**Hand-over after the customer visit: wheeled base with collaborative arm**

The buyer is an integrator that sets up mobile handling in research halls and pilot plants. Each robot goes to a different site, so their fitters bolt on their own devices and need to get inside on site. They want 30 a year.

They need a wheeled base that carries a six-axis collaborative arm of the 10 kg class (tool included), its control box and a two-finger gripper.

**Work**
- Handle 5 kg at up to 1.15 m from the arm's base axis, at benches ahead and along one side.
- Grip objects up to 75 mm wide, and keep hold if power fails.
- Tool speed 0.8 m/s beside people.
- Tool face to ISO 9409-1-50-4-M6, for their own tools.
- See the floor ahead and the work at the hand.

**Travel**
- 0.8 m/s on level floors; door sills of 40 mm; ramps of 10°, also parked.
- No tipping with 5 kg at full stretch on a 5° floor.
- Parked: at most 750 mm wide, 1.2 m long and 1.4 m high. Mass up to 140 kg.

**Power and safety**
- 24 V battery, to suit their chargers. Four hours at 250 W average.
- Battery changed without tools.
- Emergency stops on the robot and for whoever works at the gripper, on two channels.

**Site**
- Indoors, dry, some dust, 5 to 35 °C.
- Free fixing points for added devices, and a network port reached from outside.
- Drives and electronics reached without taking the arm off.

**Cost**
Aim for a build cost of €30,000.

**Our means**
We are a medium-sized machine builder with machining, sheet metal, welding, printing and electronics assembly. Regular suppliers cover castings, forgings, mouldings, extrusions, springs, gears, heat treatment, coating and circuit boards.

## Design

**What the loads come to**

The robot is budgeted at 110 kg, or 270 N a wheel. The hardest arm case is 5 kg held level at full stretch. I size for 1.3 m, beyond the 1.15 m asked. With the arm's own links that is an estimated 213 N m at the shoulder and 95 N m at the elbow. The hardest shock is a brake that drops in while a joint moves.

**Wheels that cross a sill**

Two driven wheels with castors would turn easily. But a 160 mm castor needs a push of 1.7 times its load to mount a 40 mm sill, against 0.86 times for a 330 mm tyre. So there are four 330 mm tyres, steered by skidding, on a 472 mm wheelbase and 540 mm track.

Turning on the spot at a tyre friction of 0.8 takes 0.8 × 540 N × 236/359 × 0.165 m = 47 N m a side, or 55 if the robot comes to 130 kg. One gearmotor a side gives 56 N m rated and 80 N m peak, and a toothed belt drives the other axle. Four motors of 28 N m would cost more, and a wheel at a sill needs 270 N × 0.108 m = 29 N m; with the belt it can draw on the whole side. At 58 rpm the tyre runs at 1.0 m/s. On a 10° ramp 130 kg takes 130 × 9.81 × sin 10° × 0.165 m / 2 = 18 N m a side, to climb or to stand. The gearmotors' holding brakes must bear this; their torque is still to be confirmed.

Skidding also loads the axles: 216 N at the tyre's radius and the 270 N on the wheel bend the 20 mm stub with 40 N m at its shoulder, or 51 MPa. At 130 kg it's 60 MPa, and the sharp shoulder and the keyway beside it raise that; fatigue there has to be worked out. Two 6005 bearings in a flanged housing carry this, so it stays out of the gearbox. The motor hangs on its axle and leans on a rubber-bushed arm, so nothing needs lining up.

**Keeping the nose down**

The arm's axis stands 105 mm ahead of the middle. That gains reach over the bumper, but leaves only 131 mm to the front wheels' line. Outriggers would spoil the 750 mm width, and ballast adds mass. Instead the heavy things go aft: the control box behind the arm, and the 12 kg battery over the rear axle. Its centre is 142 mm behind the middle, which is worth 17 N m against tipping.

This isn't enough for free motion. By estimate, a dead stop from 1.6 m/s at the tool would tip the stretched robot. The safety unit therefore keeps the tool under 1 m/s, and frees the wheels only while the arm is parked. On a 5° floor only 4 of the estimated 9° are left, so a dead stop from 1.6 × 4/9 = 0.7 m/s would already tip it. The safety unit needs a tilt sensor and a lower limit on slopes, to be worked out and tested. The model below has neither this nor the changes named in the list, and can't be released without them.

**One joint in three sizes**

A bought arm of this class would take most of the €30,000, so we build it. To keep that affordable, all six joints share one layout: frameless motor, 100 to 1 strain wave reducer with its own output bearing, brake, two encoder rings and a drive board under the lid.

- Base and shoulder: 220 N m rated, 330 peak, against 213 at the shoulder.
- Elbow: 105 rated, 150 peak, against 95.
- Wrists: 32 rated, 56 peak. The 5 kg load takes 5 × 9.81 × 0.286 m = 14 N m at most, before the tool's weight.

The brake is a pin that drops into a star wheel. A rigid star would pass the rotor's shock into the reducer, so a spring squeezes it between two bronze plates. In the large joint it slips at 850 N × 0.2 × 2 faces × 15 mm × 100 = 510 N m, and in the others at about 235 and 90. The reducers bear 841, 369 and 191 N m for a moment.

**Links and housings**

The upper arm is a 110 mm tube with a 100 mm bore. At the bonded ends 3 mm of wall remains, where 510 N m gives 19 MPa. Stiffness sets the size: this tube's bending moves the tool by less than 0.6 mm, and an 80 mm tube with the same wall would give 2.7 times that.

The joint housings open at both ends and at one side. We need 30 to 60 of each pattern a year, too few for die-casting tools, and milling from solid would cut most of the block away. They are sand-cast in A356 round one core, then machined at the openings. Lids, column and grilles are printed in PA12, which needs no moulds. Spigots with radial screws join the links, and a rubber band hides each ring of screws.

**A grip that stays shut**

A rack would need a brake to hold its load. An M6 lead screw holds by its own friction. The 0.42 N m motor could pull 2.6 kN through 1 mm of pitch without friction; I count on 750 N. Its nut swings both knuckles, which gives each pad 155 N when open and about 130 N when closed. Holding 5 kg then needs a friction of 0.19 at the rubber pads. The fingers open to 85 mm. Links are 7075 aluminium, milled to their outline.

**A tub instead of a frame**

A welded tube frame would need panels all round as well. One folded tub of 3.42 mm 5052 sheet is frame and skin together. Square bars and an angle at each end carry the panels and bumpers. The 4.76 mm deck closes it. The arm's foot is screwed through the arm plate into a 200 mm pad on the deck. Two slotted rails carry the plate, and spare holes in its wings and in the nose shelf take the integrator's devices.

**Power, leads and eyes**

The 25.6 V, 50 Ah battery holds 1,280 Wh. A converter in the control box makes 48 V for the arm. Power and data run from board to board through the hollow joints, whose bore is 15.75 mm.

A laser scanner and a depth camera sit at the nose, and another pair at the wrist. The wrist pair's leads run outside the arm, so that ready-made USB leads can be fitted and changed without opening a joint. The price is limited wrist travel.

**Building and opening it**

Axles, belts and motors go into the tub first, then the end panels, trays and battery, then the deck. Each joint is built and slip-tested on the bench, and the arm grows from the foot outward. Gripper and control box follow, then calibration.

The battery slides out behind a tail door with four thumb screws. Two belly plates open on motors, belts and the computer's ports. The deck also lifts off with the arm on it.

**Check against the brief**

- 5 kg at 1.15 m: to be tested; the estimate is 213 of 220 N m at 1.3 m, and less at 1.15 m. With the gripper pointed straight ahead the pads reach 1.44 m, where nothing is left in hand, so the controller must keep the loaded pads within 1.3 m of the base axis; this limit isn't in the model yet.
- 10 kg class: missed for continuous holding at full stretch. Three more kilograms bring the shoulder to 251 N m and the elbow to 115, above rated but below peak. With a tenth in hand for the estimates, the large motors need 26% more torque and the elbow's 21%, and perhaps higher lids. Until tipping and speed limit are calculated again for their mass and the heavier load, 5 kg stays the most at full stretch.
- Benches ahead and on one side: met. The control box limits the base to about -5 to 185°.
- Objects of 75 mm: met, 85 mm. Hold without power: to be tested; the screw should lock by its own friction.
- Tool speed 0.8 m/s: met on level floors, limit 1 m/s, but missed at full stretch on a 5° floor. The slope limit must allow more speed as the arm draws in; whether 0.8 m/s is safe at the 1.15 m asked is still open. Contact forces beside people are to be tested. Tool face: recess and threads suit, but the pin hole is missed. A dowel is pressed in where the standard has an open 6 mm H7 hole, so a tool needs a hole for it; ours must be reamed to H7 and the dowel left loose.
- View of floor and hand: a camera for each; what they see is to be tested.
- Travel at 0.8 m/s: met, 1.0 m/s. Sills: torque suffices, to be tested.
- Ramp 10° and loaded floor 5°: estimates are 26° parked and 9° loaded at rest, to be tested. With the arm moving, 5° is missed until the slope limit is in.
- Size: met; 676 mm wide, 1.04 m long with the gripper, 1.26 m high over the leads.
- Mass: to be weighed. The budget was 110 kg, but the parts add up to nearer 130. Turning then takes 55 of 56 N m on a guessed friction, and 60 at the 140 kg allowed, which the motors bear only for seconds. Unless their floors prove smoother, it needs stronger gearmotors.
- 24 V: met, but their chargers must suit a LiFePO4 battery, to be checked. Four hours: 5.1 h by capacity, to be tested.
- Battery without tools: met, four thumb screws and two plugs. Network port: met, a socket in the tail.
- Fixing points: met for small devices, with two M3 threads and two 5.5 mm holes in the plate's wings and eight 3.4 mm holes in the shelf.
- Access: met for motors and belts once the robot is raised, as the belly plates lie 92 mm above the floor; a stand has still to be designed. It's missed for the wheel driver and for changing the computer, which need the deck lifted with the arm on it. Both must move within reach of the tail door or a new cover in the tub; where they fit has to be worked out.
- Stops: three buttons, one on the control box and one at each end of the deck, and a radio stop worn by whoever works at the gripper, all on two channels. Without the button at the nose, whoever stands ahead would have to reach past the arm. It is wired in series with the one at the tail. To be tested.
- Dust and 5 to 35 °C: to be tested.
- €30,000: not costed; parts and hours must be priced before release. The own arm, the shared joint, sand castings and printed covers serve it.
- Open point: a base brake slip can tilt the elbow's output bearing with up to 560 N m, as the clutch is set within a tenth; check its data sheet. If the bearing is rated lower, the base needs a weaker clutch spring.

design.py (build123d, millimetres) builds the pieces and their assembly, and ends with product, the parts list, where each made piece names the folder of its shop programs. Its other words: bodies: what moves as one, the first standing still; joins: how the copies of a body hold; joints: a tree, each at 0 in the pose drawn; loops: pins that close a linkage; couples: gears, screws, belts and cables; followers: pushed along until they touch; rolls: how it runs on the floor; springs: their two ends; cables: drawn only; order: each copy with the way it comes from, and how far; show: about six seconds of the product at work; along: threaded on before the wire is fixed; yearly: how many are made in a year; spec: the ratings, loads, sizes and flows of such a product; drives: what moves each axis; tools: tool points with their payload; harnesses: wires and cables with their ends, holds and runs, cut to length. Part 1 of 6:

FILE: design.py
"""Four-wheel skid-steer base with a six-axis collaborative arm of the 10 kg class, its control box and a two-finger gripper."""

import math
from collections import defaultdict, namedtuple
from functools import cache
from types import SimpleNamespace

from build123d import *


# ---------------------------------------------------------------- fits, threads and common features
X, Y, Z = Vector(1, 0, 0), Vector(0, 1, 0), Vector(0, 0, 1)
UP, DOWN = (Align.CENTER, Align.CENTER, Align.MIN), (Align.CENTER, Align.CENTER, Align.MAX)
SIDES = (-1, 1)
SLIP = 0.02  # radial play of a pilot, off the shaft
EASY = 0.05  # radial play of a spigot in a milled bore, off the spigot
BOND = 0.03  # radial glue line
TIGHT = 0.006  # radial interference of a bearing seat, k5
RETAINED = 0.012  # radial play of a thin ring that is set in retaining compound
FLOAT = 0.01  # radial play of a bearing's outer ring in its bore, H7
PIN_D, PIN_TIGHT, PIN_FREE = 4, 3.98, 4.03  # a dowel and its reamed holes
LEAD = 0.5  # lead-in chamfer
TRIPOD = 6.35  # 1/4-20 UNC, ISO 1222
PITCH = {2.5: 0.45, 3: 0.5, 4: 0.7, 5: 0.8, 6: 1, 8: 1.25, TRIPOD: 1.27}  # ISO 261 coarse
CLEAR = {2.5: 2.9, 3: 3.4, 4: 4.5, 5: 5.5, 6: 6.6, 8: 9, TRIPOD: 6.8}  # ISO 273 medium
CLINCH = {4: (5.4, 7.9, 2), 5: (6.4, 8.7, 2)}  # self-clinching nuts: shank, body, height
INSERT_D, INSERT_L = 4, 5  # heat-set insert M3
SUNK = 0.25  # countersunk heads lie this far under the surface
Bore = namedtuple("Bore", "at along d depth tap blind sink ream", defaults=(False, False, 0, False))


def polar(r, angle, z=0):
    return Vector(r * math.cos(math.radians(angle)), r * math.sin(math.radians(angle)), z)


def spaced(count, start=0):
    return [start + 360 * k / count for k in range(count)]


def circle_of(pcd, count, z=0, start=0):
    return [polar(pcd / 2, a, z) for a in spaced(count, start)]


def square_of(side, z=0, other=None):
    return [Vector(a * side / 2, b * (other or side) / 2, z) for a in SIDES for b in SIDES]


def frame(origin, z_dir, x_dir=None):
    return Location(Plane(origin, x_dir=x_dir, z_dir=z_dir))


def plain(points, along, d, depth):
    return [Bore(Vector(p), along, d, depth) for p in points]


def clear(points, along, m, depth):
    return plain(points, along, CLEAR[m], depth)


def reamed(points, along, d, depth):
    return [Bore(Vector(p), along, d, depth, ream=True) for p in points]


def tapped(points, along, m, depth, blind=False):
    return [Bore(Vector(p), along, m, depth, True, blind) for p in points]


def pitch_of(hole):
    """A hole's tap is True for the coarse thread, or a fine pitch."""
    return PITCH[hole.d] if hole.tap is True else hole.tap


def clinched(points, along, m, depth):
    """Holes in sheet too thin to tap; a nut is pressed into the far face."""
    return plain(points, along, CLINCH[m][0], depth)


def sunk(points, along, m, depth):
    """Clearance holes for ISO 10642 heads."""
    return [Bore(Vector(p), along, CLEAR[m], depth, sink=2.24 * m + 2 * SUNK) for p in points]


def drill(holes):
    """Cuts a table of holes into the part being built."""
    alike = defaultdict(list)
    for h in holes:
        alike[h[2:]].append(frame(h.at, -h.along))
    for (d, depth, _, blind, sink, _), places in alike.items():
        with Locations(*places):
            Cylinder(d / 2, depth, align=DOWN, mode=Mode.SUBTRACT)
            if blind:
                Cylinder((d - PITCH[d]) / 2, depth + 3 * PITCH[d], align=DOWN, mode=Mode.SUBTRACT)
            if sink:
                Cone(d / 2, sink / 2, (sink - d) / 2, align=DOWN, mode=Mode.SUBTRACT)


def outline(points):
    """A flat face through corners (u, v), or (u, v, radius) where the corner is rounded."""
    corners, spans = [Vector(*p[:2]) for p in points], []
    for k, p in enumerate(points):
        here = corners[k]
        if len(p) < 3 or not p[2]:
            spans.append((here,))
            continue
        a, b = (corners[k - 1] - here).normalized(), (corners[(k + 1) % len(points)] - here).normalized()
        half = math.radians(a.get_angle(b)) / 2
        back = p[2] / math.tan(half)
        spans.append((here + a * back, here + (a + b).normalized() * (p[2] / math.sin(half) - p[2]), here + b * back))
    edges = []
    for span, following in zip(spans, spans[1:] + spans[:1]):
        if len(span) == 3:
            edges.append(Edge.make_three_point_arc(*span))
        if (following[0] - span[-1]).length > 1e-6:
            edges.append(Edge.make_line(span[-1], following[0]))
    return Face(Wire(edges))


def spin(profile, mode=Mode.ADD, axis=Axis.Z):
    """Revolves a profile of (radius, height) about an axis through the origin."""
    across = X if abs(axis.direction.Z) > 0.5 else Z
    revolve(Plane((0, 0, 0), x_dir=across, z_dir=across.cross(axis.direction)) * outline(profile), axis, mode=mode)


def prism(points, start, end, plane=Plane.XY, mode=Mode.ADD):
    """Extrudes an outline drawn on a plane, between two heights above it."""
    extrude(plane.offset(start) * outline(points), end - start, dir=plane.z_dir, mode=mode)


def block(x0, x1, y0, y1, z0, z1, mode=Mode.ADD):
    with Locations(((x0 + x1) / 2, (y0 + y1) / 2, (z0 + z1) / 2)):
        Box(abs(x1 - x0), abs(y1 - y0), abs(z1 - z0), mode=mode)


def oblong(u0, u1, v0, v1, r=0):
    return [(u0, v0, r), (u1, v0, r), (u1, v1, r), (u0, v1, r)]


def folded(line, t, r):
    """The section of a sheet of thickness t that lies left of a line, with inside bend radius r."""
    points = [Vector(*p) for p in line]
    ways = [(b - a).normalized() for a, b in zip(points, points[1:])]
    near, far = [], []
    for p, a, b in zip(points, ways[:1] + ways, ways + ways[-1:]):
        turn, q = a.cross(b).Z, p + (Z.cross(a) + Z.cross(b)) * (t / (1 + a.dot(b)))
        radii = (0, 0) if abs(turn) < 1e-6 else (r + t, r) if turn > 0 else (r, r + t)
        near.append((p.X, p.Y, radii[0]))
        far.append((q.X, q.Y, radii[1]))
    return near + far[::-1]


def turned(profile, holes=()):
    with BuildPart() as piece:
        spin(profile)
        drill(holes)
    return piece.part


def ring(bore, outside, height, z=0, edge=0):
    return turned(oblong(bore / 2, outside / 2, z, z + height, edge))


def hexagon(flats):
    return [tuple(polar(flats / math.sqrt(3), a))[:2] for a in spaced(6)]


# ---------------------------------------------------------------- standard parts
CAP_HEAD = {2.5: (4.5, 2), 3: (5.5, 2.5), 4: (7, 3), 5: (8.5, 4), 6: (10, 5), 8: (13, 6)}  # ISO 4762: head, key
BUTTON_HEAD = {3: (5.7, 2), 4: (7.6, 2.5), 5: (9.5, 3), 6: (10.5, 4), 8: (14, 5), TRIPOD: (11.1, 4)}  # ISO 7380: head, key
BEARINGS = {6806: (30, 42, 7), 6005: (25, 47, 12), 6001: (12, 28, 8), 6800: (10, 19, 5), "R1212": (19.05, 25.4, 3.97)}


@cache
def make_screw(standard, d, length):
    shank = [(0, -length), (0.38 * d, -length), (d / 2, 0.12 * d - length)]
    with BuildPart() as screw:
        if standard == "ISO4762":
            (head, key), top = CAP_HEAD[d], d
            spin(shank + [(d / 2, 0), (head / 2, 0), (head / 2, 0.9 * top), (0.45 * head, top), (0, top)])
        elif standard == "ISO7380":
            (head, key), top = BUTTON_HEAD[d], 0.55 * d
            spin(shank + [(d / 2, 0), (head / 2, 0), (head / 2, 0.2 * top), (0.37 * head, 0.75 * top), (0.22 * head, top), (0, top)])
        else:
            key, top = BUTTON_HEAD[d][1], 0
            spin(shank + [(d / 2, -0.62 * d), (1.12 * d, 0), (0, 0)])
        prism(hexagon(key), top - 0.4 * d, top, mode=Mode.SUBTRACT)
    return screw.part


def make_hex_bolt():
    """ISO 4017 M8x20."""
    with BuildPart() as bolt:
        prism(hexagon(13), 0, 5.3)
        spin([(6.5, 5.3), (8, 4.1), (8, 5.3)], Mode.SUBTRACT)
        spin([(0, -20), (3.4, -20), (4, -19.4), (4, 0), (0, 0)])
    return bolt.part


def make_thumb_screw():
    """DIN 464 M4x16."""
    with BuildPart() as screw:
        spin([(0, -16), (1.6, -16), (2, -15.6), (2, 0), (4, 0), (4, 6), (8, 6, 0.4), (8, 9.5, 0.4), (0, 9.5)])
        with Locations((0, 0, 6)), PolarLocations(8, 36):
            Box(0.6, 0.6, 3.5, rotation=(0, 0, 45), align=UP, mode=Mode.SUBTRACT)
    return screw.part


def make_bearing(number, inner):
    bore, outside, width = BEARINGS[number]
    race = bore + 0.32 * (outside - bore)
    return ring(bore, race, width, edge=0.3) if inner else ring(race + 0.5, outside, width, edge=0.3)


def make_thin_bearing(number, inner):
    """The row of balls is drawn as a rib on the inner ring, which runs in the outer ring's groove"""
    bore, outside, width = BEARINGS[number]
    r, rim, section = bore / 2, outside / 2, (outside - bore) / 2
    if inner:
        land, row, low = r + 0.3 * section, r + 0.7 * section, 0.3 * width
        return turned([(r, 0, 0.25), (land, 0), (land, low), (row, low), (row, width - low), (land, width - low), (land, width), (r, width, 0.25)])
    land, groove, low = r + 0.4 * section, r + 0.7 * section + SLIP, 0.3 * width - SLIP
    return turned([(rim, 0, 0.25), (rim, width, 0.25), (land, width), (land, width - low), (groove, width - low), (groove, low), (land, low), (land, 0)])


def make_clinch_nut(m):
    shank, body, height = CLINCH[m]
    return turned([(m / 2, -0.9), (shank / 2, -0.9), (shank / 2, 0), (body / 2, 0), (body / 2, height), (m / 2, height)])


def snap_grommet(hole, t):
    r = hole / 2
    return turned([(r - 2, -2.5), (r - 0.4, -2.5), (r + 0.6, 0), (r, 0), (r, t), (r + 2, t), (r + 2, t + 1.5, 0.7), (r - 2, t + 1.5, 0.7)])


def relief_bush(hole, cable, length, head):
    """Rubber, squeezed between the hole and the cable."""
    r, bore = hole / 2 + 0.2, cable / 2 - 0.1
    return turned([(bore, -length), (r - 0.5, -length), (r, 1 - length), (r, 0), (r + 1.3, 0), (r + 1.3, head, 1), (bore, head)])


def make_lock_nut():
    with BuildPart() as nut:
        prism(hexagon(8), 0, 4.7)
        Cylinder(3.6, 6.2, align=UP)
        Hole(2.5)
    return nut.part


def panel_nut(d, flats, height):
    with BuildPart() as nut:
        prism(hexagon(flats), 0, height)
        Hole(d / 2)
    return nut.part


# ---------------------------------------------------------------- arm: axes and sizes
SHOULDER_HEIGHT, UPPER_ARM, FOREARM = 180.7, 612.7, 571.6
UPPER_OFFSET, FOREARM_OFFSET, WRIST_OFFSET = 176, 39.3, 174.2  # sideways from the base axis
WRIST_RISE, FLANGE_REACH = 119.9, 116.6
BASE_ANGLE, FOREARM_ANGLE = -1.5, 18  # the parked pose
GAP = 1.6  # between a housing's mouth and the next link
BAND_T, BAND_SUNK, BAND_STRETCH = 1.7, 1.5, 1.15  # a band is 1.5 to 2.5% smaller than its seat
SLIDE_RING_T = 1.2
COLLAR = 3  # of an output flange, on which the next link seats
RIM_SLANT, CROWN_SLANT = 19, 4  # of a lid
GASKET_T, GASKET_SET = 1, 0.85
LID_WALL, LID_BOSS, LID_THREAD = 2.2, 3.5, 8
BLEND = 8  # between barrel and branch
CABLE_TUBE_D, CABLE_BORE, CABLE_LIP, RING_SEAT, RING_TIGHT = 19.5, 15.75, 2.5, 18, 0.05
STEADY_BORE, STEADY_D, STEADY_W = BEARINGS["R1212"]  # this ball bearing steadies the free end of the cable tube, in the plane of the rear bearing
OUTPUT_PILOT, SHAFT_BORE, SHAFT_WEB = 2.5, 19.6, 4
CAN_FLANGE, CAN_FLOOR, CAN_NECK_D, CAN_NECK, CAN_HAUNCH = 3, 5, 47, 8.5, 2.6
# The brake's star is squeezed between two keyed plates by a wave spring, and slips if the pin drops in at speed. Heights above the motor can
STAR_R, STAR_ROOT, STAR_T, STAR_TEETH = 20.3, 17.5, 1.9, 6
CLUTCH_Z, CLUTCH_T, CLUTCH_SEAT, CLUTCH_FLATS, CLUTCH_PLAY = 3, 0.76, 25, 23, 0.2
SPRING_H, SPRING_FREE, SPRING_WAVES = 1.5, 2, 4
# The nut is tightened onto a shoulder of the shaft, so the encoder ring on it has one height, 0.4 under its head. A shim, picked in steps of 0.1 by a slip test, sets the clutch within 10%
NUT_THREAD, NUT_PITCH, NUT_H, NUT_STEP, NUT_RUN_OUT, SHIM_T = 22, 0.5, 3.5, 2, 1.2, 0.5
STAR_Z = CLUTCH_Z + CLUTCH_T
SHIM_Z = STAR_Z + STAR_T + CLUTCH_T
SPRING_Z = SHIM_Z + SHIM_T
NUT_Z = SPRING_Z + SPRING_H
BRAKE_ANGLE, BRAKE_R, BRAKE_L, BRAKE_Z, BRAKE_STROKE, BRAKE_EARS, BRAKE_EAR_R = 120, 29.5, 11.5, 5, 3, 17, 26
# Both encoder rings have poles 1.2 to 1.3 long, whose field has died away within 3, so neither head sees the other's ring
MOTOR_RING, MOTOR_TRACK_R, OUTPUT_RING_D, OUTPUT_RING_T, OUTPUT_TRACK_R = (38, 43), 20.6, 34.5, 2, 13.5
RING_TOP, SHAFT_TOP = 14.5, 12  # above the motor can
BOARD_D, BOARD_HOLE, BOARD_FLAT, BOARD_T, BOARD_PCD, STANDOFF = 70, 18, 8.3, 1.6, 61, 16
NOTCH_R, NOTCH_W, PHASE_ANGLE = 29, 9, 270  # ways for the motor and brake leads past the board
BUS_PINS = ("+48V", "GND", "BUS_A", "+48V", "GND", "BUS_B")  # Micro-Fit 2x3, pins 1 to 6
GUIDE_D, GUIDE_BORE, GUIDE_POST, BUS_TIE_ANGLE, BUS_TIE_INSET = 21, 14.6, 9, -25, 4  # where the bus is tied to a board; its plug, 13.5 over corners and latch, passes the guide


def joint_size(**given):
    """One size of joint. The housing's origin is where barrel and branch cross; the drive's heights count from the output face toward the lid."""
    j = SimpleNamespace(**given)
    j.neck_r = j.r - BAND_SUNK
    j.screw_back = j.neck / 2 - 0.3  # radial screws, from a socket's end
    j.face = COLLAR - GAP - j.mouth
    j.rear = j.seat + j.depth
    j.shaft = j.rear + 6
    j.stator = j.shaft + 4 + j.coil
    j.crest = j.stator + j.stack + 2
    j.can_top = j.stator + j.stack + j.coil + 1.5 + CAN_FLOOR
    j.bearing = j.can_top - CAN_FLOOR + LEAD
    j.steady = j.bearing + 1  # the tube's bearing
    j.in_pcd = j.air + 2 * j.in_m + 0.5  # a key reaches these screws past the magnets
    j.in_d = j.in_pcd + 2.5 * j.in_m + 1
    j.lid_screws = [polar(j.r - j.wall - 2.5, a) for a in j.lid_angles]
    return j


# Level at full reach with 5 kg, the shoulder holds 213 N m and the elbow 95. At full speed each motor's back EMF is 43 V or less.
# The clutches (friction 0.2 on two faces at a radius of 15) slip at 510, 235 and 90 N m of the joint; the reducers bear 841, 369 and 191 for a moment.
LARGE = joint_size(
    name="Large", r=75.5, wall=4.5, mouth=82.4, branch=92, neck=13, socket=138, link_m=5, link_n=10, link_screw=16,
    rim=53, crown=85, lid_angles=(75, 145, 215, 285), lid_lengths=(20, 45, 45, 20),
    gear=32, flange=142, flange_t=11, pcd=130, bolt=5, bolt_n=12, bolt_length=25, body=110, pilot=116, seat=23, depth=25, ledge=12,
    out_d=97, out_pcd=72, out_m=5, out_n=12, out_length=16, web=8, in_m=4, in_length=8, bore=36,
    motor=94, stack=23, coil=5.5, air=70, rotor_bore=58, lead_r=40, lead_hole=10, lead_pitch=3, gauge=16, spring=0.8, squeeze=850,
    motor_nm=3, amps=16.9, rated=220, peak=330, speed=120, gear_grams=(2050, 700, 350), motor_grams=(340, 200, 220))
MEDIUM = joint_size(
    name="Elbow", r=58.5, wall=4, mouth=64.1, branch=71, neck=11, socket=105, link_m=4, link_n=8, link_screw=12,
    rim=42, crown=68, lid_angles=(60, 180, 300), lid_lengths=(16, 35, 16),
    gear=25, flange=110, flange_t=9, pcd=100, bolt=4, bolt_n=12, bolt_length=20, body=85, pilot=90, seat=19, depth=21, ledge=10,
    out_d=76, out_pcd=57, out_m=4, out_n=10, out_length=12, web=6, in_m=3, in_length=8, bore=29,
    motor=76, stack=18, coil=5, air=56, rotor_bore=45, lead_r=32, lead_hole=8, lead_pitch=2.4, gauge=18, spring=0.6, squeeze=390,
    motor_nm=1.5, amps=12.7, rated=105, peak=150, speed=180, gear_grams=(960, 330, 160), motor_grams=(186, 128, 126))
WRIST_SIZES = dict(
    name="Wrist", r=45.5, wall=3.5, branch=57.5, neck=8.5, socket=81, link_m=3, link_n=8, link_screw=10,
    rim=33, crown=58, lid_angles=(60, 180, 300), lid_lengths=(20, 35, 20),
    gear=20, flange=86, flange_t=7, pcd=79, bolt=3, bolt_n=8, bolt_length=16, body=68, pilot=72, seat=17, depth=18, ledge=8,
    out_d=60, out_pcd=46, out_m=4, out_n=8, out_length=10, web=5, in_m=3, in_length=8, bore=21,
    motor=60, stack=10, coil=4.5, air=43, rotor_bore=33, lead_r=26.3, lead_hole=5.5, lead_pitch=2, gauge=20, spring=0.45, squeeze=150,
    motor_nm=0.5, amps=5.5, rated=32, peak=56, speed=180, gear_grams=(600, 200, 100), motor_grams=(68, 70, 54))
SMALL = joint_size(mouth=WRIST_RISE - GAP - WRIST_SIZES["branch"], **WRIST_SIZES)
SMALL_LONG = joint_size(mouth=WRIST_OFFSET - FOREARM_OFFSET - GAP - WRIST_SIZES["branch"], **WRIST_SIZES)


# ---------------------------------------------------------------- arm: the connection under each black band
def link_ways(j, end):
    """For each radial screw of a connection, its point on the axis and its way outward. end: the socket's end face, z out of the socket."""
    plane = Plane(end)
    centre = plane.from_local_coords((0, 0, -j.screw_back))
    return [(centre, plane.from_local_coords(polar(1, a)) - plane.origin) for a in spaced(j.link_n, 180 / j.link_n)]


def socket_holes(j, end):
    return [h for c, out in link_ways(j, end) for h in sunk([c + out * j.neck_r], -out, j.link_m, j.neck_r - j.socket / 2 + 0.5)]


def spigot_inside(j):
    return j.socket / 2 - 2 * j.link_m - 1


def spigot_holes(j, end):
    return [h for c, out in link_ways(j, end) for h in tapped([c + out * j.socket / 2], -out, j.link_m, j.socket / 2 - spigot_inside(j) + 0.2)]


def socket_rim(j, z):
    """Profile of a socket that opens upward at z, from the foot of its neck over to the floor of its bore."""
    r = j.socket / 2
    return [(j.neck_r, z - j.neck), (j.neck_r, z), (r + LEAD, z), (r, z - LEAD), (r, z - j.neck - 0.5)]


def band(j):
    return ring(2 * (j.neck_r - BAND_STRETCH), 2 * (j.neck_r + BAND_T), j.neck + GAP - 0.2)


def slide_ring_profile(j):
    return oblong(j.socket / 2 + 1.6, j.neck_r - 0.1, 0, SLIDE_RING_T)


# ---------------------------------------------------------------- arm: housings and lids
def slant(height, angle=RIM_SLANT):
    return Plane.XY.offset(height).rotated((0, -angle, 0))


def rim_height(j, x):
    return j.rim + x * math.tan(math.radians(RIM_SLANT))


def branch_end(j):
    return frame((j.branch, 0, 0), X, Z)


def beyond(plane, side=1):
    """Cuts away all that lies on one side of a plane."""
    prism(oblong(-300, 300, -300, 300), 0, side * 300, plane, Mode.SUBTRACT)


def radial_slot(p, r, reach):
    """Outline of a round-nosed lug about the point p, which runs outward to a radius."""
    out = Vector(p.X, p.Y).normalized()
    side, nose = Z.cross(out) * r, Vector(p.X, p.Y) - out * r
    return [(*tuple(q)[:2], radius) for q, radius in ((nose - side, r), (out * reach - side, 0), (out * reach + side, 0), (nose + side, r))]


def housing_skin(j):
    with BuildPart() as skin:
        Cylinder(j.r, 4 * j.r, rotation=(0, 0, 180))
        with Locations(frame((0, 0, 0), X, Z)):
            Cylinder(j.r - 0.5, 2 * j.r, align=UP)
        fillet([e for e in skin.edges() if e.geom_type not in (GeomType.LINE, GeomType.CIRCLE)], BLEND)
    return skin.part


def ledge_height(j):
    return j.face + j.seat + CAN_FLANGE


def branch_floor(j):
    return ledge_height(j) + j.ledge + 2


def housing_room(j, stock=0):
    """The hollow of a housing, which runs out past its three openings. With stock, as it is cast."""
    ledge, inside, mouth = ledge_height(j), j.r - j.wall, j.flange / 2 + 0.25 - stock
    with BuildPart() as room:
        spin([(0, -3 * j.r), (mouth, -3 * j.r), (mouth, ledge - stock, stock), (j.pilot / 2 - stock, ledge - stock),
              (j.pilot / 2 - stock, ledge + j.ledge), (inside, ledge + j.ledge, 1.9), (inside, 3 * j.r), (0, 3 * j.r)])
        with BuildPart():
            with Locations(frame((0, 0, 0), X, -Z)):
                Cylinder(j.socket / 2 - 2, 3 * j.r, align=UP)
            beyond(Plane.XY.offset(branch_floor(j)), -1)
        for p in j.lid_screws:
            prism(radial_slot(p, LID_BOSS, j.r), rim_height(j, p.X) - 15, rim_height(j, p.X) + 2, mode=Mode.SUBTRACT)
    return room.part


def gear_bolts(j, z):
    return circle_of(j.pcd, j.bolt_n, z, 180 / j.bolt_n)


def ledge_holes(j):
    return tapped(gear_bolts(j, ledge_height(j)), Z, j.bolt, j.ledge + 0.5)


def lid_threads(j):
    return tapped([p + Z * (rim_height(j, p.X) - 1.5) for p in j.lid_screws], -Z, 3, LID_THREAD, True)


def housing_holes(j):
    return ledge_holes(j) + lid_threads(j) + socket_holes(j, branch_end(j))


def housing(j):
    rim = socket_rim(j, j.branch)
    with BuildPart() as piece:
        add(housing_skin(j))
        add(housing_room(j), mode=Mode.SUBTRACT)
        mouth = j.flange / 2 + 0.25
        spin([(0, -3 * j.r), (2 * j.r, -3 * j.r), (2 * j.r, -j.mouth), (mouth + LEAD, -j.mouth), (mouth - 1, 1 + LEAD - j.mouth), (0, 1 + LEAD - j.mouth)], Mode.SUBTRACT)
        spin([(2 * j.r, rim[0][1]), *rim, (0, rim[-1][1]), (0, 3 * j.r), (2 * j.r, 3 * j.r)], Mode.SUBTRACT, Axis.X)
        beyond(slant(j.rim))
        drill(plain([h.at + Z * 4 for h in lid_threads(j)], -Z, 4, 4))  # spot faces in the slanted rim
        drill(housing_holes(j))
    return piece.part


def lid_seats(j):
    """Where the heads of the lid's screws bear."""
    return [h.at + Z * (length - LID_THREAD + 2) for h, length in zip(lid_threads(j), j.lid_lengths)]


def lid_dome(j, inset):
    foot = rim_height(j, -j.r) - 4
    with BuildPart() as dome:
        with Locations((0, 0, foot)):
            Cone(j.r + 0.4 - inset, j.r - 2.2 - inset, j.crown + 8 - foot, align=UP)
        beyond(slant(j.crown - inset, CROWN_SLANT))
        fillet(dome.faces().sort_by(Axis.Z)[-1].edges(), 3 + j.r / 10 - inset)
    return dome.part


def lid(j):
    parting = slant(j.rim).offset(GASKET_SET)
    with BuildPart() as room:
        add(lid_dome(j, LID_WALL))
        for p in j.lid_screws:
            prism(radial_slot(p, LID_BOSS, j.r), 0, 2 * j.crown, mode=Mode.SUBTRACT)
        for p in lid_seats(j):
            prism(radial_slot(p, LID_BOSS + 1.5, j.r), p.Z - 2.5, 2 * j.crown, mode=Mode.SUBTRACT)
    with BuildPart() as piece:
        with BuildSketch(parting):
            Ellipse((j.r + 1.2) / math.cos(math.radians(RIM_SLANT)), j.r + 1)
        extrude(amount=4)  # the bead round the rim
        fillet(piece.faces().sort_by(Axis(parting.origin, parting.z_dir))[-1].edges(), 0.5)
        add(lid_dome(j, 0).split(parting.offset(1)))
        add(room.part, mode=Mode.SUBTRACT)
        for p in lid_seats(j):
            prism(radial_slot(p, 3.3, j.r + 5), p.Z, 2 * j.crown, mode=Mode.SUBTRACT)
        drill(clear(lid_seats(j), -Z, 3, j.crown))
    return piece.part


def gasket(j):
    stretch = 1 / math.cos(math.radians(RIM_SLANT))
    eyes = [(p.X * stretch, p.Y) for p in j.lid_screws]
    with BuildPart() as piece:
        with BuildSketch():
            Ellipse(j.r * stretch, j.r)
            Ellipse((j.r - j.wall) * stretch, j.r - j.wall, mode=Mode.SUBTRACT)
            with Locations(*eyes):
                Circle(LID_BOSS + 0.2)
                Circle(2.1, mode=Mode.SUBTRACT)
        extrude(amount=GASKET_T)
    return piece.part


# ---------------------------------------------------------------- arm: the drive of a joint
def output_bore(j):
    """Radius of the pilot bore in the reducer's output."""
    return j.bore / 2 + 3.3


def output_end():
    return frame((0, 0, -COLLAR), Z, X)


def output_flange_profile(j):
    r, end = j.socket / 2 - EASY, -COLLAR - j.neck
    seat, pilot, lip = CABLE_TUBE_D / 2 + BOND, output_bore(j) - SLIP, CABLE_LIP - j.web
    return [(seat + LEAD, OUTPUT_PILOT), (pilot - LEAD, OUTPUT_PILOT), (pilot, OUTPUT_PILOT - LEAD), (pilot, 0), (r + 1.5, 0), (r + 1.5, -COLLAR), (r, -COLLAR), (r, end + LEAD), (r - LEAD, end),
            (spigot_inside(j), end), (spigot_inside(j), -j.web), (CABLE_BORE / 2, -j.web, 2), (CABLE_BORE / 2, lip), (seat, lip), (seat, OUTPUT_PILOT - LEAD)]


def output_bolts(j):
    return clear(circle_of(j.out_pcd, j.out_n, -j.web), Z, j.out_m, j.web)


def output_flange_holes(j):
    return output_bolts(j) + spigot_holes(j, output_end())


def cable_tube_profile(j):
    """The journal slides in its bearing, so that the tube can grow with heat."""
    r, bore, journal, seat = CABLE_TUBE_D / 2, CABLE_BORE / 2, STEADY_BORE / 2 - FLOAT, (RING_SEAT + RING_TIGHT) / 2
    low, step, top = CABLE_LIP - j.web, j.steady - 1, j.can_top + RING_TOP
    return [(bore + 0.3, low), (r - 0.3, low), (r, low + 0.3), (r, step - 1), (journal, step), (journal, top - OUTPUT_RING_T - LEAD), (journal - 0.1, top - OUTPUT_RING_T),
            (seat, top - OUTPUT_RING_T), (seat, top - 0.3), (seat - 0.3, top), (bore + 0.3, top), (bore, top - 0.3), (bore, low + 0.3)]


def haunch(j):
    """Where the board's posts stand over the can's wall, a haunch under the floor keeps metal round their blind threads."""
    return CAN_HAUNCH * (j.motor < BOARD_PCD + 6)


def motor_can_profile(j):
    pilot, body, stator, seat = j.pilot / 2 - EASY, j.body / 2, j.motor / 2 + BOND, BEARINGS[6806][1] / 2 + FLOAT
    upper, floor, shoulder, neck = max(j.motor / 2 + 3, BOARD_D / 2), j.can_top - CAN_FLOOR, j.stator + j.stack, j.can_top + CAN_NECK
    corner = [(stator - 1.9, floor), (stator - 1.9, floor - haunch(j) + 0.9)] * bool(haunch(j)) + [(stator - 1, floor - haunch(j))]
    return [(body + LEAD, j.seat), (j.flange / 2, j.seat), (j.flange / 2, j.seat + CAN_FLANGE), (pilot, j.seat + CAN_FLANGE),
            (pilot, j.rear + 4 - LEAD), (pilot - LEAD, j.rear + 4), (upper, j.rear + 4), (upper, j.can_top - LEAD), (upper - LEAD, j.can_top),
            (CAN_NECK_D / 2, j.can_top), (CAN_NECK_D / 2, neck), (seat + 0.3, neck), (seat, neck - 0.3), (seat, floor + LEAD), (seat + LEAD, floor),
            *corner, (stator - 1, shoulder), (stator, shoulder), (stator, j.rear + 1 + LEAD), (stator + LEAD, j.rear + 1), (body, j.rear + 1), (body, j.seat + LEAD)]


def board_posts(z):
    return circle_of(BOARD_PCD, 3, z, 60)


def brake_screws(z):
    return [polar(BRAKE_EAR_R, BRAKE_ANGLE, z) + polar(s * BRAKE_EARS / 2, BRAKE_ANGLE + 90) for s in SIDES]


def motor_can_holes(j):
    return (tapped(board_posts(j.can_top), -Z, 3, CAN_FLOOR + (0.3 if haunch(j) else 1), bool(haunch(j))) + tapped(brake_screws(j.can_top), -Z, 2.5, CAN_FLOOR)
            + plain([polar(CAN_NECK_D / 2, BRAKE_ANGLE, j.can_top + BRAKE_Z)], polar(-1, BRAKE_ANGLE), PIN_D + 0.1, 3)  # it guides the brake pin and takes its side load
            + plain([polar(j.lead_r, PHASE_ANGLE, j.can_top)], -Z, j.lead_hole, CAN_FLOOR + haunch(j)) + clear(gear_bolts(j, j.seat), Z, j.bolt, CAN_FLANGE))


def rotor_shaft_profile(j):
    seat, pilot, journal, clutch, nut, steady = j.rotor_bore / 2 - BOND, j.rotor_bore / 2 - SLIP, BEARINGS[6806][0] / 2 + TIGHT, CLUTCH_SEAT / 2, NUT_THREAD / 2, STEADY_D / 2 + RETAINED
    low, rotor, web, hollow = j.shaft - 2.5, j.stator - 2, j.crest - SHAFT_WEB, j.rotor_bore / 2 - 3.5
    step, shoulder, top, floor, relief = j.can_top + CLUTCH_Z, j.can_top + NUT_Z, j.can_top + SHAFT_TOP, j.steady + STEADY_W, STEADY_D / 2 + 0.3
    return [(hollow, low), (pilot - LEAD, low), (pilot, low + LEAD), (pilot, j.shaft), (j.in_d / 2, j.shaft), (j.in_d / 2, j.shaft + 3), (seat + 1, j.shaft + 3),
            (seat + 1, rotor), (seat, rotor), (seat, j.crest - LEAD), *[(seat - LEAD, j.crest)] * (seat > 17), (16, j.crest), (16, j.bearing), (journal, j.bearing),
            (journal, step - 0.3), (journal - 0.3, step), (clutch, step), (clutch, shoulder - 0.3), (clutch - 0.3, shoulder), (nut, shoulder), (nut, top - 0.4), (nut - 0.4, top), (SHAFT_BORE / 2, top),
            (SHAFT_BORE / 2, floor + LEAD), (steady - 1, floor + LEAD), (steady - 1, floor), (steady, floor), (steady, j.steady), (relief, j.steady - LEAD), *[(relief, web), (hollow, web)] * (hollow > relief + 1)]


def rotor_shaft_holes(j):
    return sunk(circle_of(j.in_pcd, 4, j.shaft + 3), -Z, j.in_m, 3)


def rotor_shaft(j):
    with BuildPart() as piece:
        spin(rotor_shaft_profile(j))
        for s in SIDES:
            block(-CLUTCH_SEAT, CLUTCH_SEAT, s * CLUTCH_FLATS / 2, s * CLUTCH_SEAT, j.can_top + CLUTCH_Z, j.can_top + SHAFT_TOP, Mode.SUBTRACT)
        drill(rotor_shaft_holes(j))
    return piece.part


def reducer_case(j):
    """Circular spline and outer ring of the crossed roller bearing."""
    body, shaft, out = j.body / 2 - SLIP, output_bore(j), j.out_d / 2 + 0.3
    return turned([(out, 1), (body, 1), (body, j.seat - j.flange_t), (j.flange / 2, j.seat - j.flange_t), (j.flange / 2, j.seat), (body, j.seat),
                   (body, j.rear - 0.8), (body - 0.8, j.rear), (shaft, j.rear), (shaft, j.seat - 2), (out, j.seat - 2)],
                  clear(gear_bolts(j, j.seat - j.flange_t), Z, j.bolt, j.flange_t))


def reducer_output_holes(j):
    return tapped(circle_of(j.out_pcd, j.out_n), Z, j.out_m, 2 * j.out_m)


def reducer_output(j):
    return turned(oblong(output_bore(j), j.out_d / 2, 0, j.seat - 2.3), reducer_output_holes(j))


def reducer_input_holes(j):
    return tapped(circle_of(j.in_pcd, 4, j.shaft), -Z, j.in_m, 5.7)


def reducer_input(j):
    bore, pilot, low = j.bore / 2, j.rotor_bore / 2, OUTPUT_PILOT + 1
    return turned([(bore, low), (bore + 3, low), (bore + 3, j.rear + 0.3), (j.in_d / 2, j.rear + 0.3), (j.in_d / 2, j.shaft), (pilot, j.shaft), (pilot, j.shaft - 3), (bore, j.shaft - 3)],
                  reducer_input_holes(j))


def stator(j):
    with BuildPart() as piece:
        spin(oblong(j.air / 2, j.motor / 2, 0, j.stack, 0.3))
        spin(oblong(j.air / 2 + 1.3, j.motor / 2 - 2, -j.coil, j.stack + j.coil, 1.5))  # end windings
    return piece.part


def rotor(j):
    return ring(j.rotor_bore, j.air - 1.2, j.stack + 4, -2, 0.3)


def make_brake_star():
    with BuildPart() as piece:
        with BuildSketch():
            Circle(STAR_ROOT)
            with PolarLocations(STAR_R - 4, STAR_TEETH, 180 / STAR_TEETH):
                RectangleRounded(8, 4, 1)
            Circle((CLUTCH_SEAT + CLUTCH_PLAY) / 2, mode=Mode.SUBTRACT)
        extrude(amount=STAR_T)
    return piece.part


def make_clutch_plate():
    with BuildSketch() as bore:
        Circle((CLUTCH_SEAT + CLUTCH_PLAY) / 2)
        Rectangle(2 * CLUTCH_SEAT, CLUTCH_FLATS + CLUTCH_PLAY, mode=Mode.INTERSECT)
    with BuildPart() as piece:
        with BuildSketch():
            Circle(STAR_ROOT)
            add(bore.sketch, mode=Mode.SUBTRACT)
        extrude(amount=CLUTCH_T)
    return piece.part


def clutch_spring(j):
    """Drawn 0.2 into the nut on which it presses."""
    wave = (SPRING_H + 0.2 - j.spring) / 2
    rims = [Edge.make_spline([polar(r, a, wave * (1 + math.cos(math.radians(SPRING_WAVES * a)))) for a in spaced(8 * SPRING_WAVES)], periodic=True) for r in (CLUTCH_SEAT / 2 + CLUTCH_PLAY, STAR_ROOT)]
    with BuildPart() as piece:
        extrude(Face.make_surface_from_curves(*rims), j.spring, dir=Z)
    return piece.part


def make_clutch_shim():
    return ring(CLUTCH_SEAT + CLUTCH_PLAY / 2, 2 * STAR_ROOT, SHIM_T)


def clutch_nut_profile(bore=NUT_THREAD):
    r, recess, rim, seat = bore / 2, NUT_THREAD / 2 + 0.1, BEARINGS[6806][1] / 2 - 0.7, MOTOR_RING[0] / 2 - BOND
    return [(recess, 0), (rim, 0), (rim, NUT_STEP), (seat, NUT_STEP), (seat, NUT_H - 0.3), (seat - 0.3, NUT_H), (r, NUT_H), (r, NUT_RUN_OUT), (recess, NUT_RUN_OUT)]


def spanner_holes():
    return plain(circle_of(32, 2, NUT_H, 45), -Z, 2.5, NUT_H)


def make_clutch_nut():
    return turned(clutch_nut_profile(), spanner_holes())


def make_brake_solenoid():
    front = BRAKE_R - BRAKE_L / 2
    with BuildPart() as piece:
        block(front, front + BRAKE_L, -5.5, 5.5, 0, 2 * BRAKE_Z)
        block(front, BRAKE_EAR_R + 3, -BRAKE_EARS / 2 - 2.5, BRAKE_EARS / 2 + 2.5, 0, 1.5)
        drill(clear([(BRAKE_EAR_R, s * BRAKE_EARS / 2, 1.5) for s in SIDES], -Z, 2.5, 1.5) + plain([(front, 0, BRAKE_Z)], X, PIN_D + 0.1, 10))
    return piece.part


def make_brake_pin():
    with BuildPart() as piece:
        with Locations(frame((BRAKE_R + 4, 0, BRAKE_Z), -X)):
            Cylinder(PIN_D / 2, BRAKE_R + 4 - STAR_R - 0.7, align=UP)
    return piece.part


def make_motor_encoder_ring():
    return ring(*MOTOR_RING, RING_TOP - NUT_Z - NUT_STEP, NUT_Z + NUT_STEP)


def make_output_encoder_ring():
    return ring(RING_SEAT, OUTPUT_RING_D, OUTPUT_RING_T, RING_TOP - OUTPUT_RING_T)


def make_standoff():
    with BuildPart() as piece:
        prism(hexagon(5.5), 0, STANDOFF)
        Cylinder(1.5, 4.5, align=DOWN)
        drill(tapped([(0, 0, STANDOFF)], -Z, 3, 7))
    return piece.part


def bus_tie_hole(d, angle):
    return polar(d / 2 - BUS_TIE_INSET, angle, BOARD_T)


def drive_board_holes():
    return [*board_posts(BOARD_T), bus_tie_hole(BOARD_D, BUS_TIE_ANGLE)]


def make_drive_board():
    with BuildPart() as piece:
        spin(oblong(BOARD_HOLE / 2, BOARD_D / 2, 0, BOARD_T))
        block(-BOARD_HOLE / 2, BOARD_HOLE / 2, BOARD_FLAT, BOARD_HOLE, 0, BOARD_T)  # it clocks the wire guide
        for angle in (PHASE_ANGLE, BRAKE_ANGLE):
            prism(oblong(NOTCH_R, BOARD_D, -NOTCH_W / 2, NOTCH_W / 2, 1.5), 0, BOARD_T, Plane.XY.rotated((0, 0, angle)), Mode.SUBTRACT)
        drill(plain(drive_board_holes(), -Z, 3.2, BOARD_T))
    return piece.part


def make_wire_guide():
    """It sits in the board, keeps the bus off the mouth of the cable tube, and has a post to which the bus is tied."""
    bore, plug, top = GUIDE_BORE / 2, BOARD_HOLE / 2 - 0.15, BOARD_T + 1.2
    with BuildPart() as piece:
        spin([(bore, -1, 0.6), (plug - LEAD, -1), (plug, 0), (plug, BOARD_T), (GUIDE_D / 2, BOARD_T), (GUIDE_D / 2, top), (bore, top)])
        block(-plug, plug, BOARD_FLAT - 0.15, plug, -1, BOARD_T, Mode.SUBTRACT)
        prism([(bore, BOARD_T), (bore + 2.5, BOARD_T), (bore + 2.5, GUIDE_POST - 1.2), (bore + 3.3, GUIDE_POST - 1.2), (bore + 3.3, GUIDE_POST), (bore, GUIDE_POST, 1.5)], -2.5, 2.5, Plane.YZ)
    return piece.part


# ---------------------------------------------------------------- arm: foot, tubes, elbow bend and tool flange
FOOT_D, FOOT_PCD, FOOT_RIM, FOOT_BORE = 190, 170, 18, 132
FOOT_H = SHOULDER_HEIGHT - LARGE.mouth - GAP
POCKET_FLOOR, POCKET_NOSE, POCKET_SPREAD, FOOT_SEAT = 22, 8, 45, 13
FOOT_CABLE_Z, FOOT_CABLE_D = 11, 12
FOOT_PIN_D, FOOT_PIN_L, FOOT_PIN_SEAT, FOOT_PIN_DEPTH, FOOT_PIN_SLOT = 8, 30, 8.03, 9, 11
ARM_CABLE_D, TIE_T, HUB_L, HUB_T, HUB_PORTS = 8.5, 1.2, 52, 11, 13
PLUG_L, PLUG_TONGUE, COUPLER_L, COUPLER_T, SPLICE_L = 32, 7, 76, 9, 32
USB_D, SCANNER_LEAD_D, USB_PITCH = 4.5, 4, 5  # the leads along the arm


def foot_profile():
    rim = socket_rim(LARGE, FOOT_H)
    return [(FOOT_BORE / 2, 0), (FOOT_D / 2 - LEAD, 0), (FOOT_D / 2, LEAD), (FOOT_D / 2, FOOT_RIM, 10), (LARGE.r + 0.5, rim[0][1]), *rim, (FOOT_BORE / 2, rim[-1][1])]


def foot_pocket():
    """Outline of the bolt pocket on +x."""
    apex = FOOT_PCD / 2 + 0.5 - POCKET_NOSE / math.sin(math.radians(POCKET_SPREAD))
    far = polar(45, POCKET_SPREAD)
    return [(apex + far.X, far.Y), (apex, 0, POCKET_NOSE), (apex + far.X, -far.Y)]


def foot_bolts(z):
    return circle_of(FOOT_PCD, 4, z, 45)


def foot_pins(z):
    return circle_of(FOOT_PCD, 2, z, 90)


def foot_pin_seats():
    """A hole and a slot, for the two pins that locate the arm."""
    hole, slot = foot_pins(0)
    with BuildSketch() as seats:
        with Locations(hole):
            Circle(FOOT_PIN_SEAT / 2)
        with Locations(slot):
            SlotOverall(FOOT_PIN_SLOT, FOOT_PIN_SEAT, rotation=90)
    return seats.sketch


def foot_holes():
    return socket_holes(LARGE, Pos(0, 0, FOOT_H)) + plain([(FOOT_D / 2, 0, FOOT_CABLE_Z)], -X, FOOT_CABLE_D, (FOOT_D - FOOT_BORE) / 2 + 1)


def make_foot():
    with BuildPart() as piece:
        spin(foot_profile())
        extrude(foot_pin_seats(), FOOT_PIN_DEPTH, dir=Z, mode=Mode.SUBTRACT)
        for angle in spaced(4, 45):
            prism(foot_pocket(), POCKET_FLOOR, FOOT_H, Plane.XY.rotated((0, 0, angle)), Mode.SUBTRACT)
        drill(plain(foot_bolts(POCKET_FLOOR), -Z, 14, POCKET_FLOOR - FOOT_SEAT) + clear(foot_bolts(FOOT_SEAT), -Z, 8, FOOT_SEAT) + foot_holes())
    return piece.part


TUBE_LAP, TUBE_PIN_L = 25, 6  # the ends are bonded into the tubes, and each is clocked by a dowel
UPPER = SimpleNamespace(d=110, bore=100, seat=104, big=LARGE, flare=30, small=MEDIUM, cuff=14, pins=0, span=UPPER_ARM - LARGE.branch - MEDIUM.branch)
FORE = SimpleNamespace(d=86, bore=80, seat=81, big=MEDIUM, flare=26, small=SMALL, cuff=12, pins=90, span=FOREARM - MEDIUM.branch - SMALL.branch)


def tube_profile(t):
    length, r, seat, lap = t.span - t.flare - t.cuff, t.d / 2, t.seat / 2, TUBE_LAP + 1
    return [(seat + LEAD, 0), (r, 0), (r, length), (seat + LEAD, length), (seat, length - LEAD), (seat, length - lap), (t.bore / 2, length - lap - 1),
            (t.bore / 2, lap + 1), (seat, lap), (seat, LEAD)]


def tube_end_profile(t, j, length):
    """A flared end: its spigot goes into a socket below z = 0, its lap into the tube."""
    spigot, lap, top = j.socket / 2 - EASY, t.seat / 2 - 2 * BOND, length + TUBE_LAP
    outside = [(spigot_inside(j), -j.neck), (spigot - LEAD, -j.neck), (spigot, LEAD - j.neck), (spigot, 0), (j.neck_r - 0.1, 0), (j.neck_r - 0.1, GAP), (j.r, GAP),
               (j.r, GAP + 2, 2), (t.d / 2, length - 4, 10), (t.d / 2, length), (lap, length), (lap, top - 1), (lap - 0.6, top), (lap - 3, top)]
    return outside + [(lap - 3, length - 5), (spigot_inside(j), 1)]


def tube_end_holes(j):
    return spigot_holes(j, Location())


def tube_pin_holes(t):
    return reamed([polar(t.d / 2, t.pins, z) for z in (TUBE_LAP / 2, t.span - t.flare - t.cuff - TUBE_LAP / 2)], polar(-1, t.pins), PIN_FREE, (t.d - t.seat) / 2 + 0.5)


def lap_pin_hole(t, length, angle):
    return reamed([polar(t.seat / 2, angle, length + TUBE_LAP / 2)], polar(-1, angle), PIN_TIGHT, 3.5)


def flare_holes(t):
    return tube_end_holes(t.big) + lap_pin_hole(t, t.flare, t.pins)


def cuff_holes(t):
    return tube_end_holes(t.small) + lap_pin_hole(t, t.cuff, -t.pins)


BEND_WALL, BEND_STOCK = 4.5, 1.5
BEND_CORNER = MEDIUM.branch - MEDIUM.neck
BEND_ENDS = (frame((MEDIUM.branch, 0, 0), X, Z), frame((0, MEDIUM.branch, 0), Y, Z))


def bend_body(profile):
    """Two legs of one profile, along +x and +y, that meet in a mitre inside and in a ball outside."""
    r = profile[0][0]
    with BuildPart() as leg:
        spin([(0, 0), *profile, (0, profile[-1][1])], axis=Axis.X)
        beyond(Plane((0, 0, 0), z_dir=Y - X))
    ball = Solid.make_sphere(r, angle3=90).rotate(Axis.Z, 180)
    return leg.part.fuse(leg.part.mirror(Plane((0, 0, 0), z_dir=Y - X)), ball).solid()


def bend_room(end):
    r, throat = MEDIUM.r - BEND_WALL, MEDIUM.socket / 2 - BEND_STOCK
    return bend_body([(r, 0), (r, r + 0.5), (throat, r + 4), (throat, end)])


def make_elbow_bend():
    j = MEDIUM
    rim = socket_rim(j, j.branch)
    with BuildPart() as piece:
        add(bend_body([(j.r, 0), (j.r, BEND_CORNER), *rim[:2]]))
        add(bend_room(j.branch), mode=Mode.SUBTRACT)
        for axis in (Axis.X, Axis.Y):
            spin([*rim[2:], (0, rim[-1][1]), (0, j.branch)], Mode.SUBTRACT, axis)
        drill([h for end in BEND_ENDS for h in socket_holes(j, end)])
    return piece.part


TOOL_L = FLANGE_REACH - SMALL.mouth - GAP
TOOL_BOSS, TOOL_STEP, TOOL_RECESS, TOOL_PCD = 63, 6.5, 31.5, 50  # ISO 9409-1-50-4-M6
TOOL_FLOOR, TOOL_ROOM, TOOL_SOCKET_Z, TOOL_SOCKET_PITCH = 14, 78, 37, 0.5
TOOL_PINS = {"TOOL_A": "white", "TOOL_B": "brown", "IN1": "green", "IN0": "yellow", "+24V": "grey", "OUT1": "pink", "OUT0": "blue", "GND": "red"}  # M8, pins 1 to 8
TOOL_PLUG = Vector(20, 0, 9)  # where its lead leaves
TOOL_BOARD_D, TOOL_BOARD_PCD, TOOL_SPACER, TOOL_TIE_ANGLE = 60, 50, 3, -45


def tool_flange_profile():
    """The tool face is z = 0."""
    rim, recess = socket_rim(SMALL, TOOL_L), TOOL_RECESS / 2
    return [(0, 6), (recess, 6), (recess, LEAD), (recess + LEAD, 0), (TOOL_BOSS / 2 - LEAD, 0), (TOOL_BOSS / 2, LEAD), (TOOL_BOSS / 2, TOOL_STEP), (SMALL.r - 1, TOOL_STEP),
            (SMALL.r, TOOL_STEP + 1), (SMALL.r, rim[0][1]), *rim, (TOOL_ROOM / 2, rim[-1][1]), (TOOL_ROOM / 2, TOOL_FLOOR), (0, TOOL_FLOOR)]


def tool_pin_hole():
    return plain([(TOOL_PCD / 2, 0, 0)], Z, 5.98, 7)


def tool_flange_holes():
    return (tapped(circle_of(TOOL_PCD, 4, 0, 45), Z, 6, 8, True) + socket_holes(SMALL, Pos(0, 0, TOOL_L))
            + tapped(circle_of(TOOL_BOARD_PCD, 2, TOOL_FLOOR, 90), -Z, 3, 7, True) + [Bore(Vector(-SMALL.r, 0, TOOL_SOCKET_Z), X, 8, SMALL.r - TOOL_ROOM / 2 + 0.5, TOOL_SOCKET_PITCH)])


def make_tool_flange():
    return turned(tool_flange_profile(), tool_flange_holes() + tool_pin_hole())


def tool_board_holes():
    return [*circle_of(TOOL_BOARD_PCD, 2, BOARD_T, 90), bus_tie_hole(TOOL_BOARD_D, TOOL_TIE_ANGLE)]


def make_tool_board():
    return turned(oblong(0, TOOL_BOARD_D / 2, 0, BOARD_T), plain(tool_board_holes(), -Z, 3.2, BOARD_T))


def make_board_spacer():
    return ring(3.2, 6, TOOL_SPACER)


def make_tool_socket():
    return turned([(0, -6), (4, -6), (4, 0), (5.5, 0), (5.5, 3), (4, 3), (4, 7), (0, 7)])


def make_tool_plug():
    with BuildPart() as piece:
        spin([(0, 4.6), (4, 4.6), (4, 0), (5.3, 0), (5.3, 14, 2), (0, 14)])
        with Locations(frame((0, 0, TOOL_PLUG.Z), X)):
            Cylinder(3.5, TOOL_PLUG.X, align=UP)
    return piece.part


def make_cable_bush():
    return relief_bush(FOOT_CABLE_D, ARM_CABLE_D, 12, 3)


def tied_leads(t):
    """Where the three leads lie on a tube, about +x."""
    r = (t.d + USB_D) / 2
    return [polar(r, math.degrees(k * USB_PITCH / r)) for k in (-1, 0, 1)]

def tube_tie(t):
    """Drawn tight round the tube and over the leads."""
    _, middle, lead = tied_leads(t)
    leaves = math.degrees(math.atan2(lead.Y, lead.X) + math.acos((t.d - USB_D) / 2 / lead.length))
    with BuildPart() as piece:
        with BuildSketch():
            for grow, mode in ((TIE_T, Mode.ADD), (0, Mode.SUBTRACT)):
                foot, r = polar(t.d / 2 + grow, leaves), USB_D / 2 + grow
                half = [(foot.X, foot.Y, 0), (middle.X + r, lead.Y + r * math.tan(math.radians(leaves / 2)), r)]
                Circle(t.d / 2 + grow, mode=mode)
                add(outline([(u, -v, radius) for u, v, radius in half] + half[::-1]), mode=mode)
        extrude(amount=1.8, both=True)
        block(-t.d / 2 - 5, -t.d / 2 - 0.5, -3, 3, -3, 3)
    return piece.part


def make_forearm_tie():
    return tube_tie(FORE)


def make_upper_arm_tie():
    return tube_tie(UPPER)


HUB_SOCKETS = [*(Pos(HUB_T / 2, s * HUB_PORTS / 2, -HUB_L / 2) * Rot(180, 0, 0) for s in SIDES), Pos(HUB_T / 2, 0, HUB_L / 2)]  # data, supply and scanner


def plug_tongue(plane=Plane.XY, mode=Mode.ADD):
    prism(oblong(-1.3, 1.3, -4.2, 4.2, 1.2), -PLUG_TONGUE, 0, plane, mode)  # USB-C


def make_usb_hub():
    with BuildPart() as piece:
        prism(oblong(0, HUB_T, -14, 14, 3), -HUB_L / 2, HUB_L / 2)
        for at in HUB_SOCKETS:
            plug_tongue(Plane(at), Mode.SUBTRACT)
    return piece.part


def make_hub_plug(length):
    with BuildPart() as piece:
        plug_tongue()
        prism(oblong(-3.3, 3.3, -6, 6, 2.5), 0, 0.65 * length)
        Cone(3.1, USB_D / 2 + 0.3, length, align=UP)
    return piece.part


def make_usb_coupler():
    """The camera lead's plug in the socket of its extension."""
    with BuildPart() as piece:
        prism(oblong(0, COUPLER_T, -9, 9, 2.5), 9 - COUPLER_L / 2, 2)
        prism(oblong(0.7, COUPLER_T - 0.7, -8, 8, 2.5), 4, COUPLER_L / 2 - 9)
        with Locations((COUPLER_T / 2, 0, 0)):
            Box(4.5, 12, 10)  # USB-A
            Cylinder(USB_D / 2 + 0.8, COUPLER_L)
    return piece.part


def make_lead_coupler():
    r, half = USB_D / 2 + 2, SPLICE_L / 2
    return turned([(0, -half), (r, -half, 1.5), (r, -0.6), (r - 1, -0.6), (r - 1, 0.6), (r, 0.6), (r, half, 1.5), (0, half)])


def make_long_wrist_housing():
    return housing(SMALL_LONG)


def make_upper_arm_tube():
    return turned(tube_profile(UPPER), tube_pin_holes(UPPER))


def make_upper_arm_flare():
    return turned(tube_end_profile(UPPER, LARGE, UPPER.flare), flare_holes(UPPER))


def make_upper_arm_cuff():
    return turned(tube_end_profile(UPPER, MEDIUM, UPPER.cuff), cuff_holes(UPPER))


def make_forearm_tube():
    return turned(tube_profile(FORE), tube_pin_holes(FORE))


def make_forearm_flare():
    return turned(tube_end_profile(FORE, MEDIUM, FORE.flare), flare_holes(FORE))


def make_forearm_cuff():
    return turned(tube_end_profile(FORE, SMALL, FORE.cuff), cuff_holes(FORE))


def make_large_housing():
    return housing(LARGE)


def make_elbow_housing():
    return housing(MEDIUM)


def make_wrist_housing():
    return housing(SMALL)


def make_large_lid():
    return lid(LARGE)


def make_elbow_lid():
    return lid(MEDIUM)


def make_wrist_lid():
    return lid(SMALL)


def make_large_gasket():
    return gasket(LARGE)


def make_elbow_gasket():
    return gasket(MEDIUM)


def make_wrist_gasket():
    return gasket(SMALL)


def make_large_band():
    return band(LARGE)


def make_elbow_band():
    return band(MEDIUM)


def make_wrist_band():
    return band(SMALL)


def make_large_slide_ring():
    return turned(slide_ring_profile(LARGE))


def make_elbow_slide_ring():
    return turned(slide_ring_profile(MEDIUM))


def make_wrist_slide_ring():
    return turned(slide_ring_profile(SMALL))


def make_large_output_flange():
    return turned(output_flange_profile(LARGE), output_flange_holes(LARGE))


def make_elbow_output_flange():
    return turned(output_flange_profile(MEDIUM), output_flange_holes(MEDIUM))


def make_wrist_output_flange():
    return turned(output_flange_profile(SMALL), output_flange_holes(SMALL))


def make_large_cable_tube():
    return turned(cable_tube_profile(LARGE))


def make_elbow_cable_tube():
    return turned(cable_tube_profile(MEDIUM))


def make_wrist_cable_tube():
    return turned(cable_tube_profile(SMALL))


def make_large_motor_can():
    return turned(motor_can_profile(LARGE), motor_can_holes(LARGE))


def make_elbow_motor_can():
    return turned(motor_can_profile(MEDIUM), motor_can_holes(MEDIUM))


def make_wrist_motor_can():
    return turned(motor_can_profile(SMALL), motor_can_holes(SMALL))


def make_large_rotor_shaft():
    return rotor_shaft(LARGE)


def make_elbow_rotor_shaft():
    return rotor_shaft(MEDIUM)


def make_wrist_rotor_shaft():
    return rotor_shaft(SMALL)


# ---------------------------------------------------------------- gripper: z from the tool face, the fingers open along x
# A frameless motor turns a self-locking lead screw, whose nut, the crosshead, swings both knuckles. Each finger has five bars. A spring holds the outer link
# on its stop, so the pads close parallel; where the work stops an inner link first, the spring yields and the finger curls round the work.
GRIP_D, COUPLING_T, COUPLING_SEAT = 75, 7.5, 3.6
GRIP_SEAM, GRIP_SEAM_DEPTH = 1.3, 0.4  # a seam along each side
GRIP_JOINT, GRIP_PILOT, GRIP_PILOT_L, GRIP_ROOM, GRIP_WEB, GRIP_HUB = 16.5, 56, 2, 52, 15, 35  # where the base meets the housing; the base holds the board and the rear bearing
GRIP_STATOR_Z = 23.5
GRIP_REAR_Z, GRIP_FRONT_Z, GRIP_END_PLAY = 16, 42.5, 0.1  # the front bearing takes the pull of closing, the rear one the push of opening
LEAD_SCREW_D, MAGNET_D, MAGNET_T, MAGNET_Z = 6, 6, 2.5, 15.6
GRIP_BOARD_D, GRIP_BOARD_PCD, GRIP_SPACER, GRIP_LEADS_R, GRIP_LEADS_PITCH = 50, 28, 1.5, 21, 4.6
GRIP_LEADS_SLOT, GRIP_NOTCH_W, GRIP_NOTCH_R = (14, 5.5), 10, 15  # the ways of the motor's leads through the base, and of the gripper's lead past the board
GRIP_BOLT_SEAT, GRIP_BOLT_POCKET, GRIP_SCREW_PCD, GRIP_SCREW_SEAT = 35.5, 8, 64, 11
GRIP_CABLE_Z, GRIP_CABLE_D, GRIP_CABLE_HOLE = 12, 3.6, 5
GRIP_PINS = {"+24V": 0.85, "GND": 0.85, "TOOL_A": 0.05, "TOOL_B": 0.05}  # the cores of its lead, and their amps
GRIP_SHOULDER, GRIP_NECK, GRIP_BLEND = 44, 52, 2.5  # the round housing falls to the flat palm between these heights, and its rim is rounded
PALM_T, PALM_R, PALM_FLOOR, PALM_PLATE_W, PALM_PLATE_T = 30, 21, 53, 29, 3.04
KNUCKLE_T, OUTER_LINK_T, INNER_LINK_T, FINGER_T, TIP_W, SIDE_PLAY = 14, 26, 39, 16, 22, 0.2
OUTER_PIVOT, INNER_PIVOT = Vector(30.5, 66), Vector(12.5, 72)
KNUCKLE_L, KNUCKLE_ANGLE, OUTER_LINK_L, LINK_W, INNER_LINK_W, CLOSING = 32, -6.5, 48, 12, 10, 45.3
STOP_H = 7  # the knuckle's flank above the heel pin: the floor of the outer link's fork lies on it
OUTER_FORK, INNER_FORK, PALM_FORK = 14, 12, 18  # depths of the links' forks, behind their pins
LEVER_L, LEVER_ANGLE, NOSE_R, CROSSHEAD_H = 21, 150, 4, 14  # the knuckle's inner arm
OPENING, PAD_T, TIP_T, TIP_Z, TIP_END = 85, 1.5, 4.76, 125, 162
TIP_PIN_D, TIP_PIN_L, TIP_PIN_Z, TIP_SCREW_Z = 3, 8, TIP_Z + 3, TIP_Z + 8
STUB_PIN_L, FINGER_PIN_L = 12, 35
TOE_IN = 0.3  # degrees: the play of the pins takes it up, so that the loaded pads lie flat
CURL, CURL_WIRE, CURL_R, CURL_TURNS, CURL_PITCH, CURL_LEG, CURL_PRELOAD = 20, 1.2, 3, 4.75, 1.25, 13, 20  # the finger's spring gives 80 N mm on the stop and 160 when curled
CURL_RISE, CURL_SLIT, CURL_SLIT_DEPTH, CURL_HOLE = CURL_TURNS * CURL_PITCH, 7.6, 5, 1.4
HEEL = polar(KNUCKLE_L, KNUCKLE_ANGLE)
LINK_SPAN = HEEL + polar(OUTER_LINK_L, KNUCKLE_ANGLE + 90)
NOSE = polar(LEVER_L, LEVER_ANGLE)
STROKE = NOSE.Y - polar(LEVER_L, LEVER_ANGLE + CLOSING).Y
CROSSHEAD_Z = OUTER_PIVOT.Y + NOSE.Y
LEAD_SCREW_END = CROSSHEAD_Z + CROSSHEAD_H / 2 - LEAD
PALM_Z = CROSSHEAD_Z + CROSSHEAD_H / 2 + 0.1
GRIPPER_MOTOR_OD = 50  # stator's outer diameter
GRIPPER_MOTOR_STACK = 14  # length of the lamination stack
GRIPPER_MOTOR_LEN = 22  # stator's length over both end windings
GRIPPER_MOTOR_GAP_D = 35  # stator's inner diameter
GRIPPER_MOTOR_GAP = 0.6  # air gap between rotor and stator
GRIPPER_MOTOR_BORE = 26  # rotor's bore
GRIPPER_MOTOR_RIM = 1.6  # bare rim on the stack's end faces, outside the windings
GRIPPER_MOTOR_SLOTS = 18  # stator slots
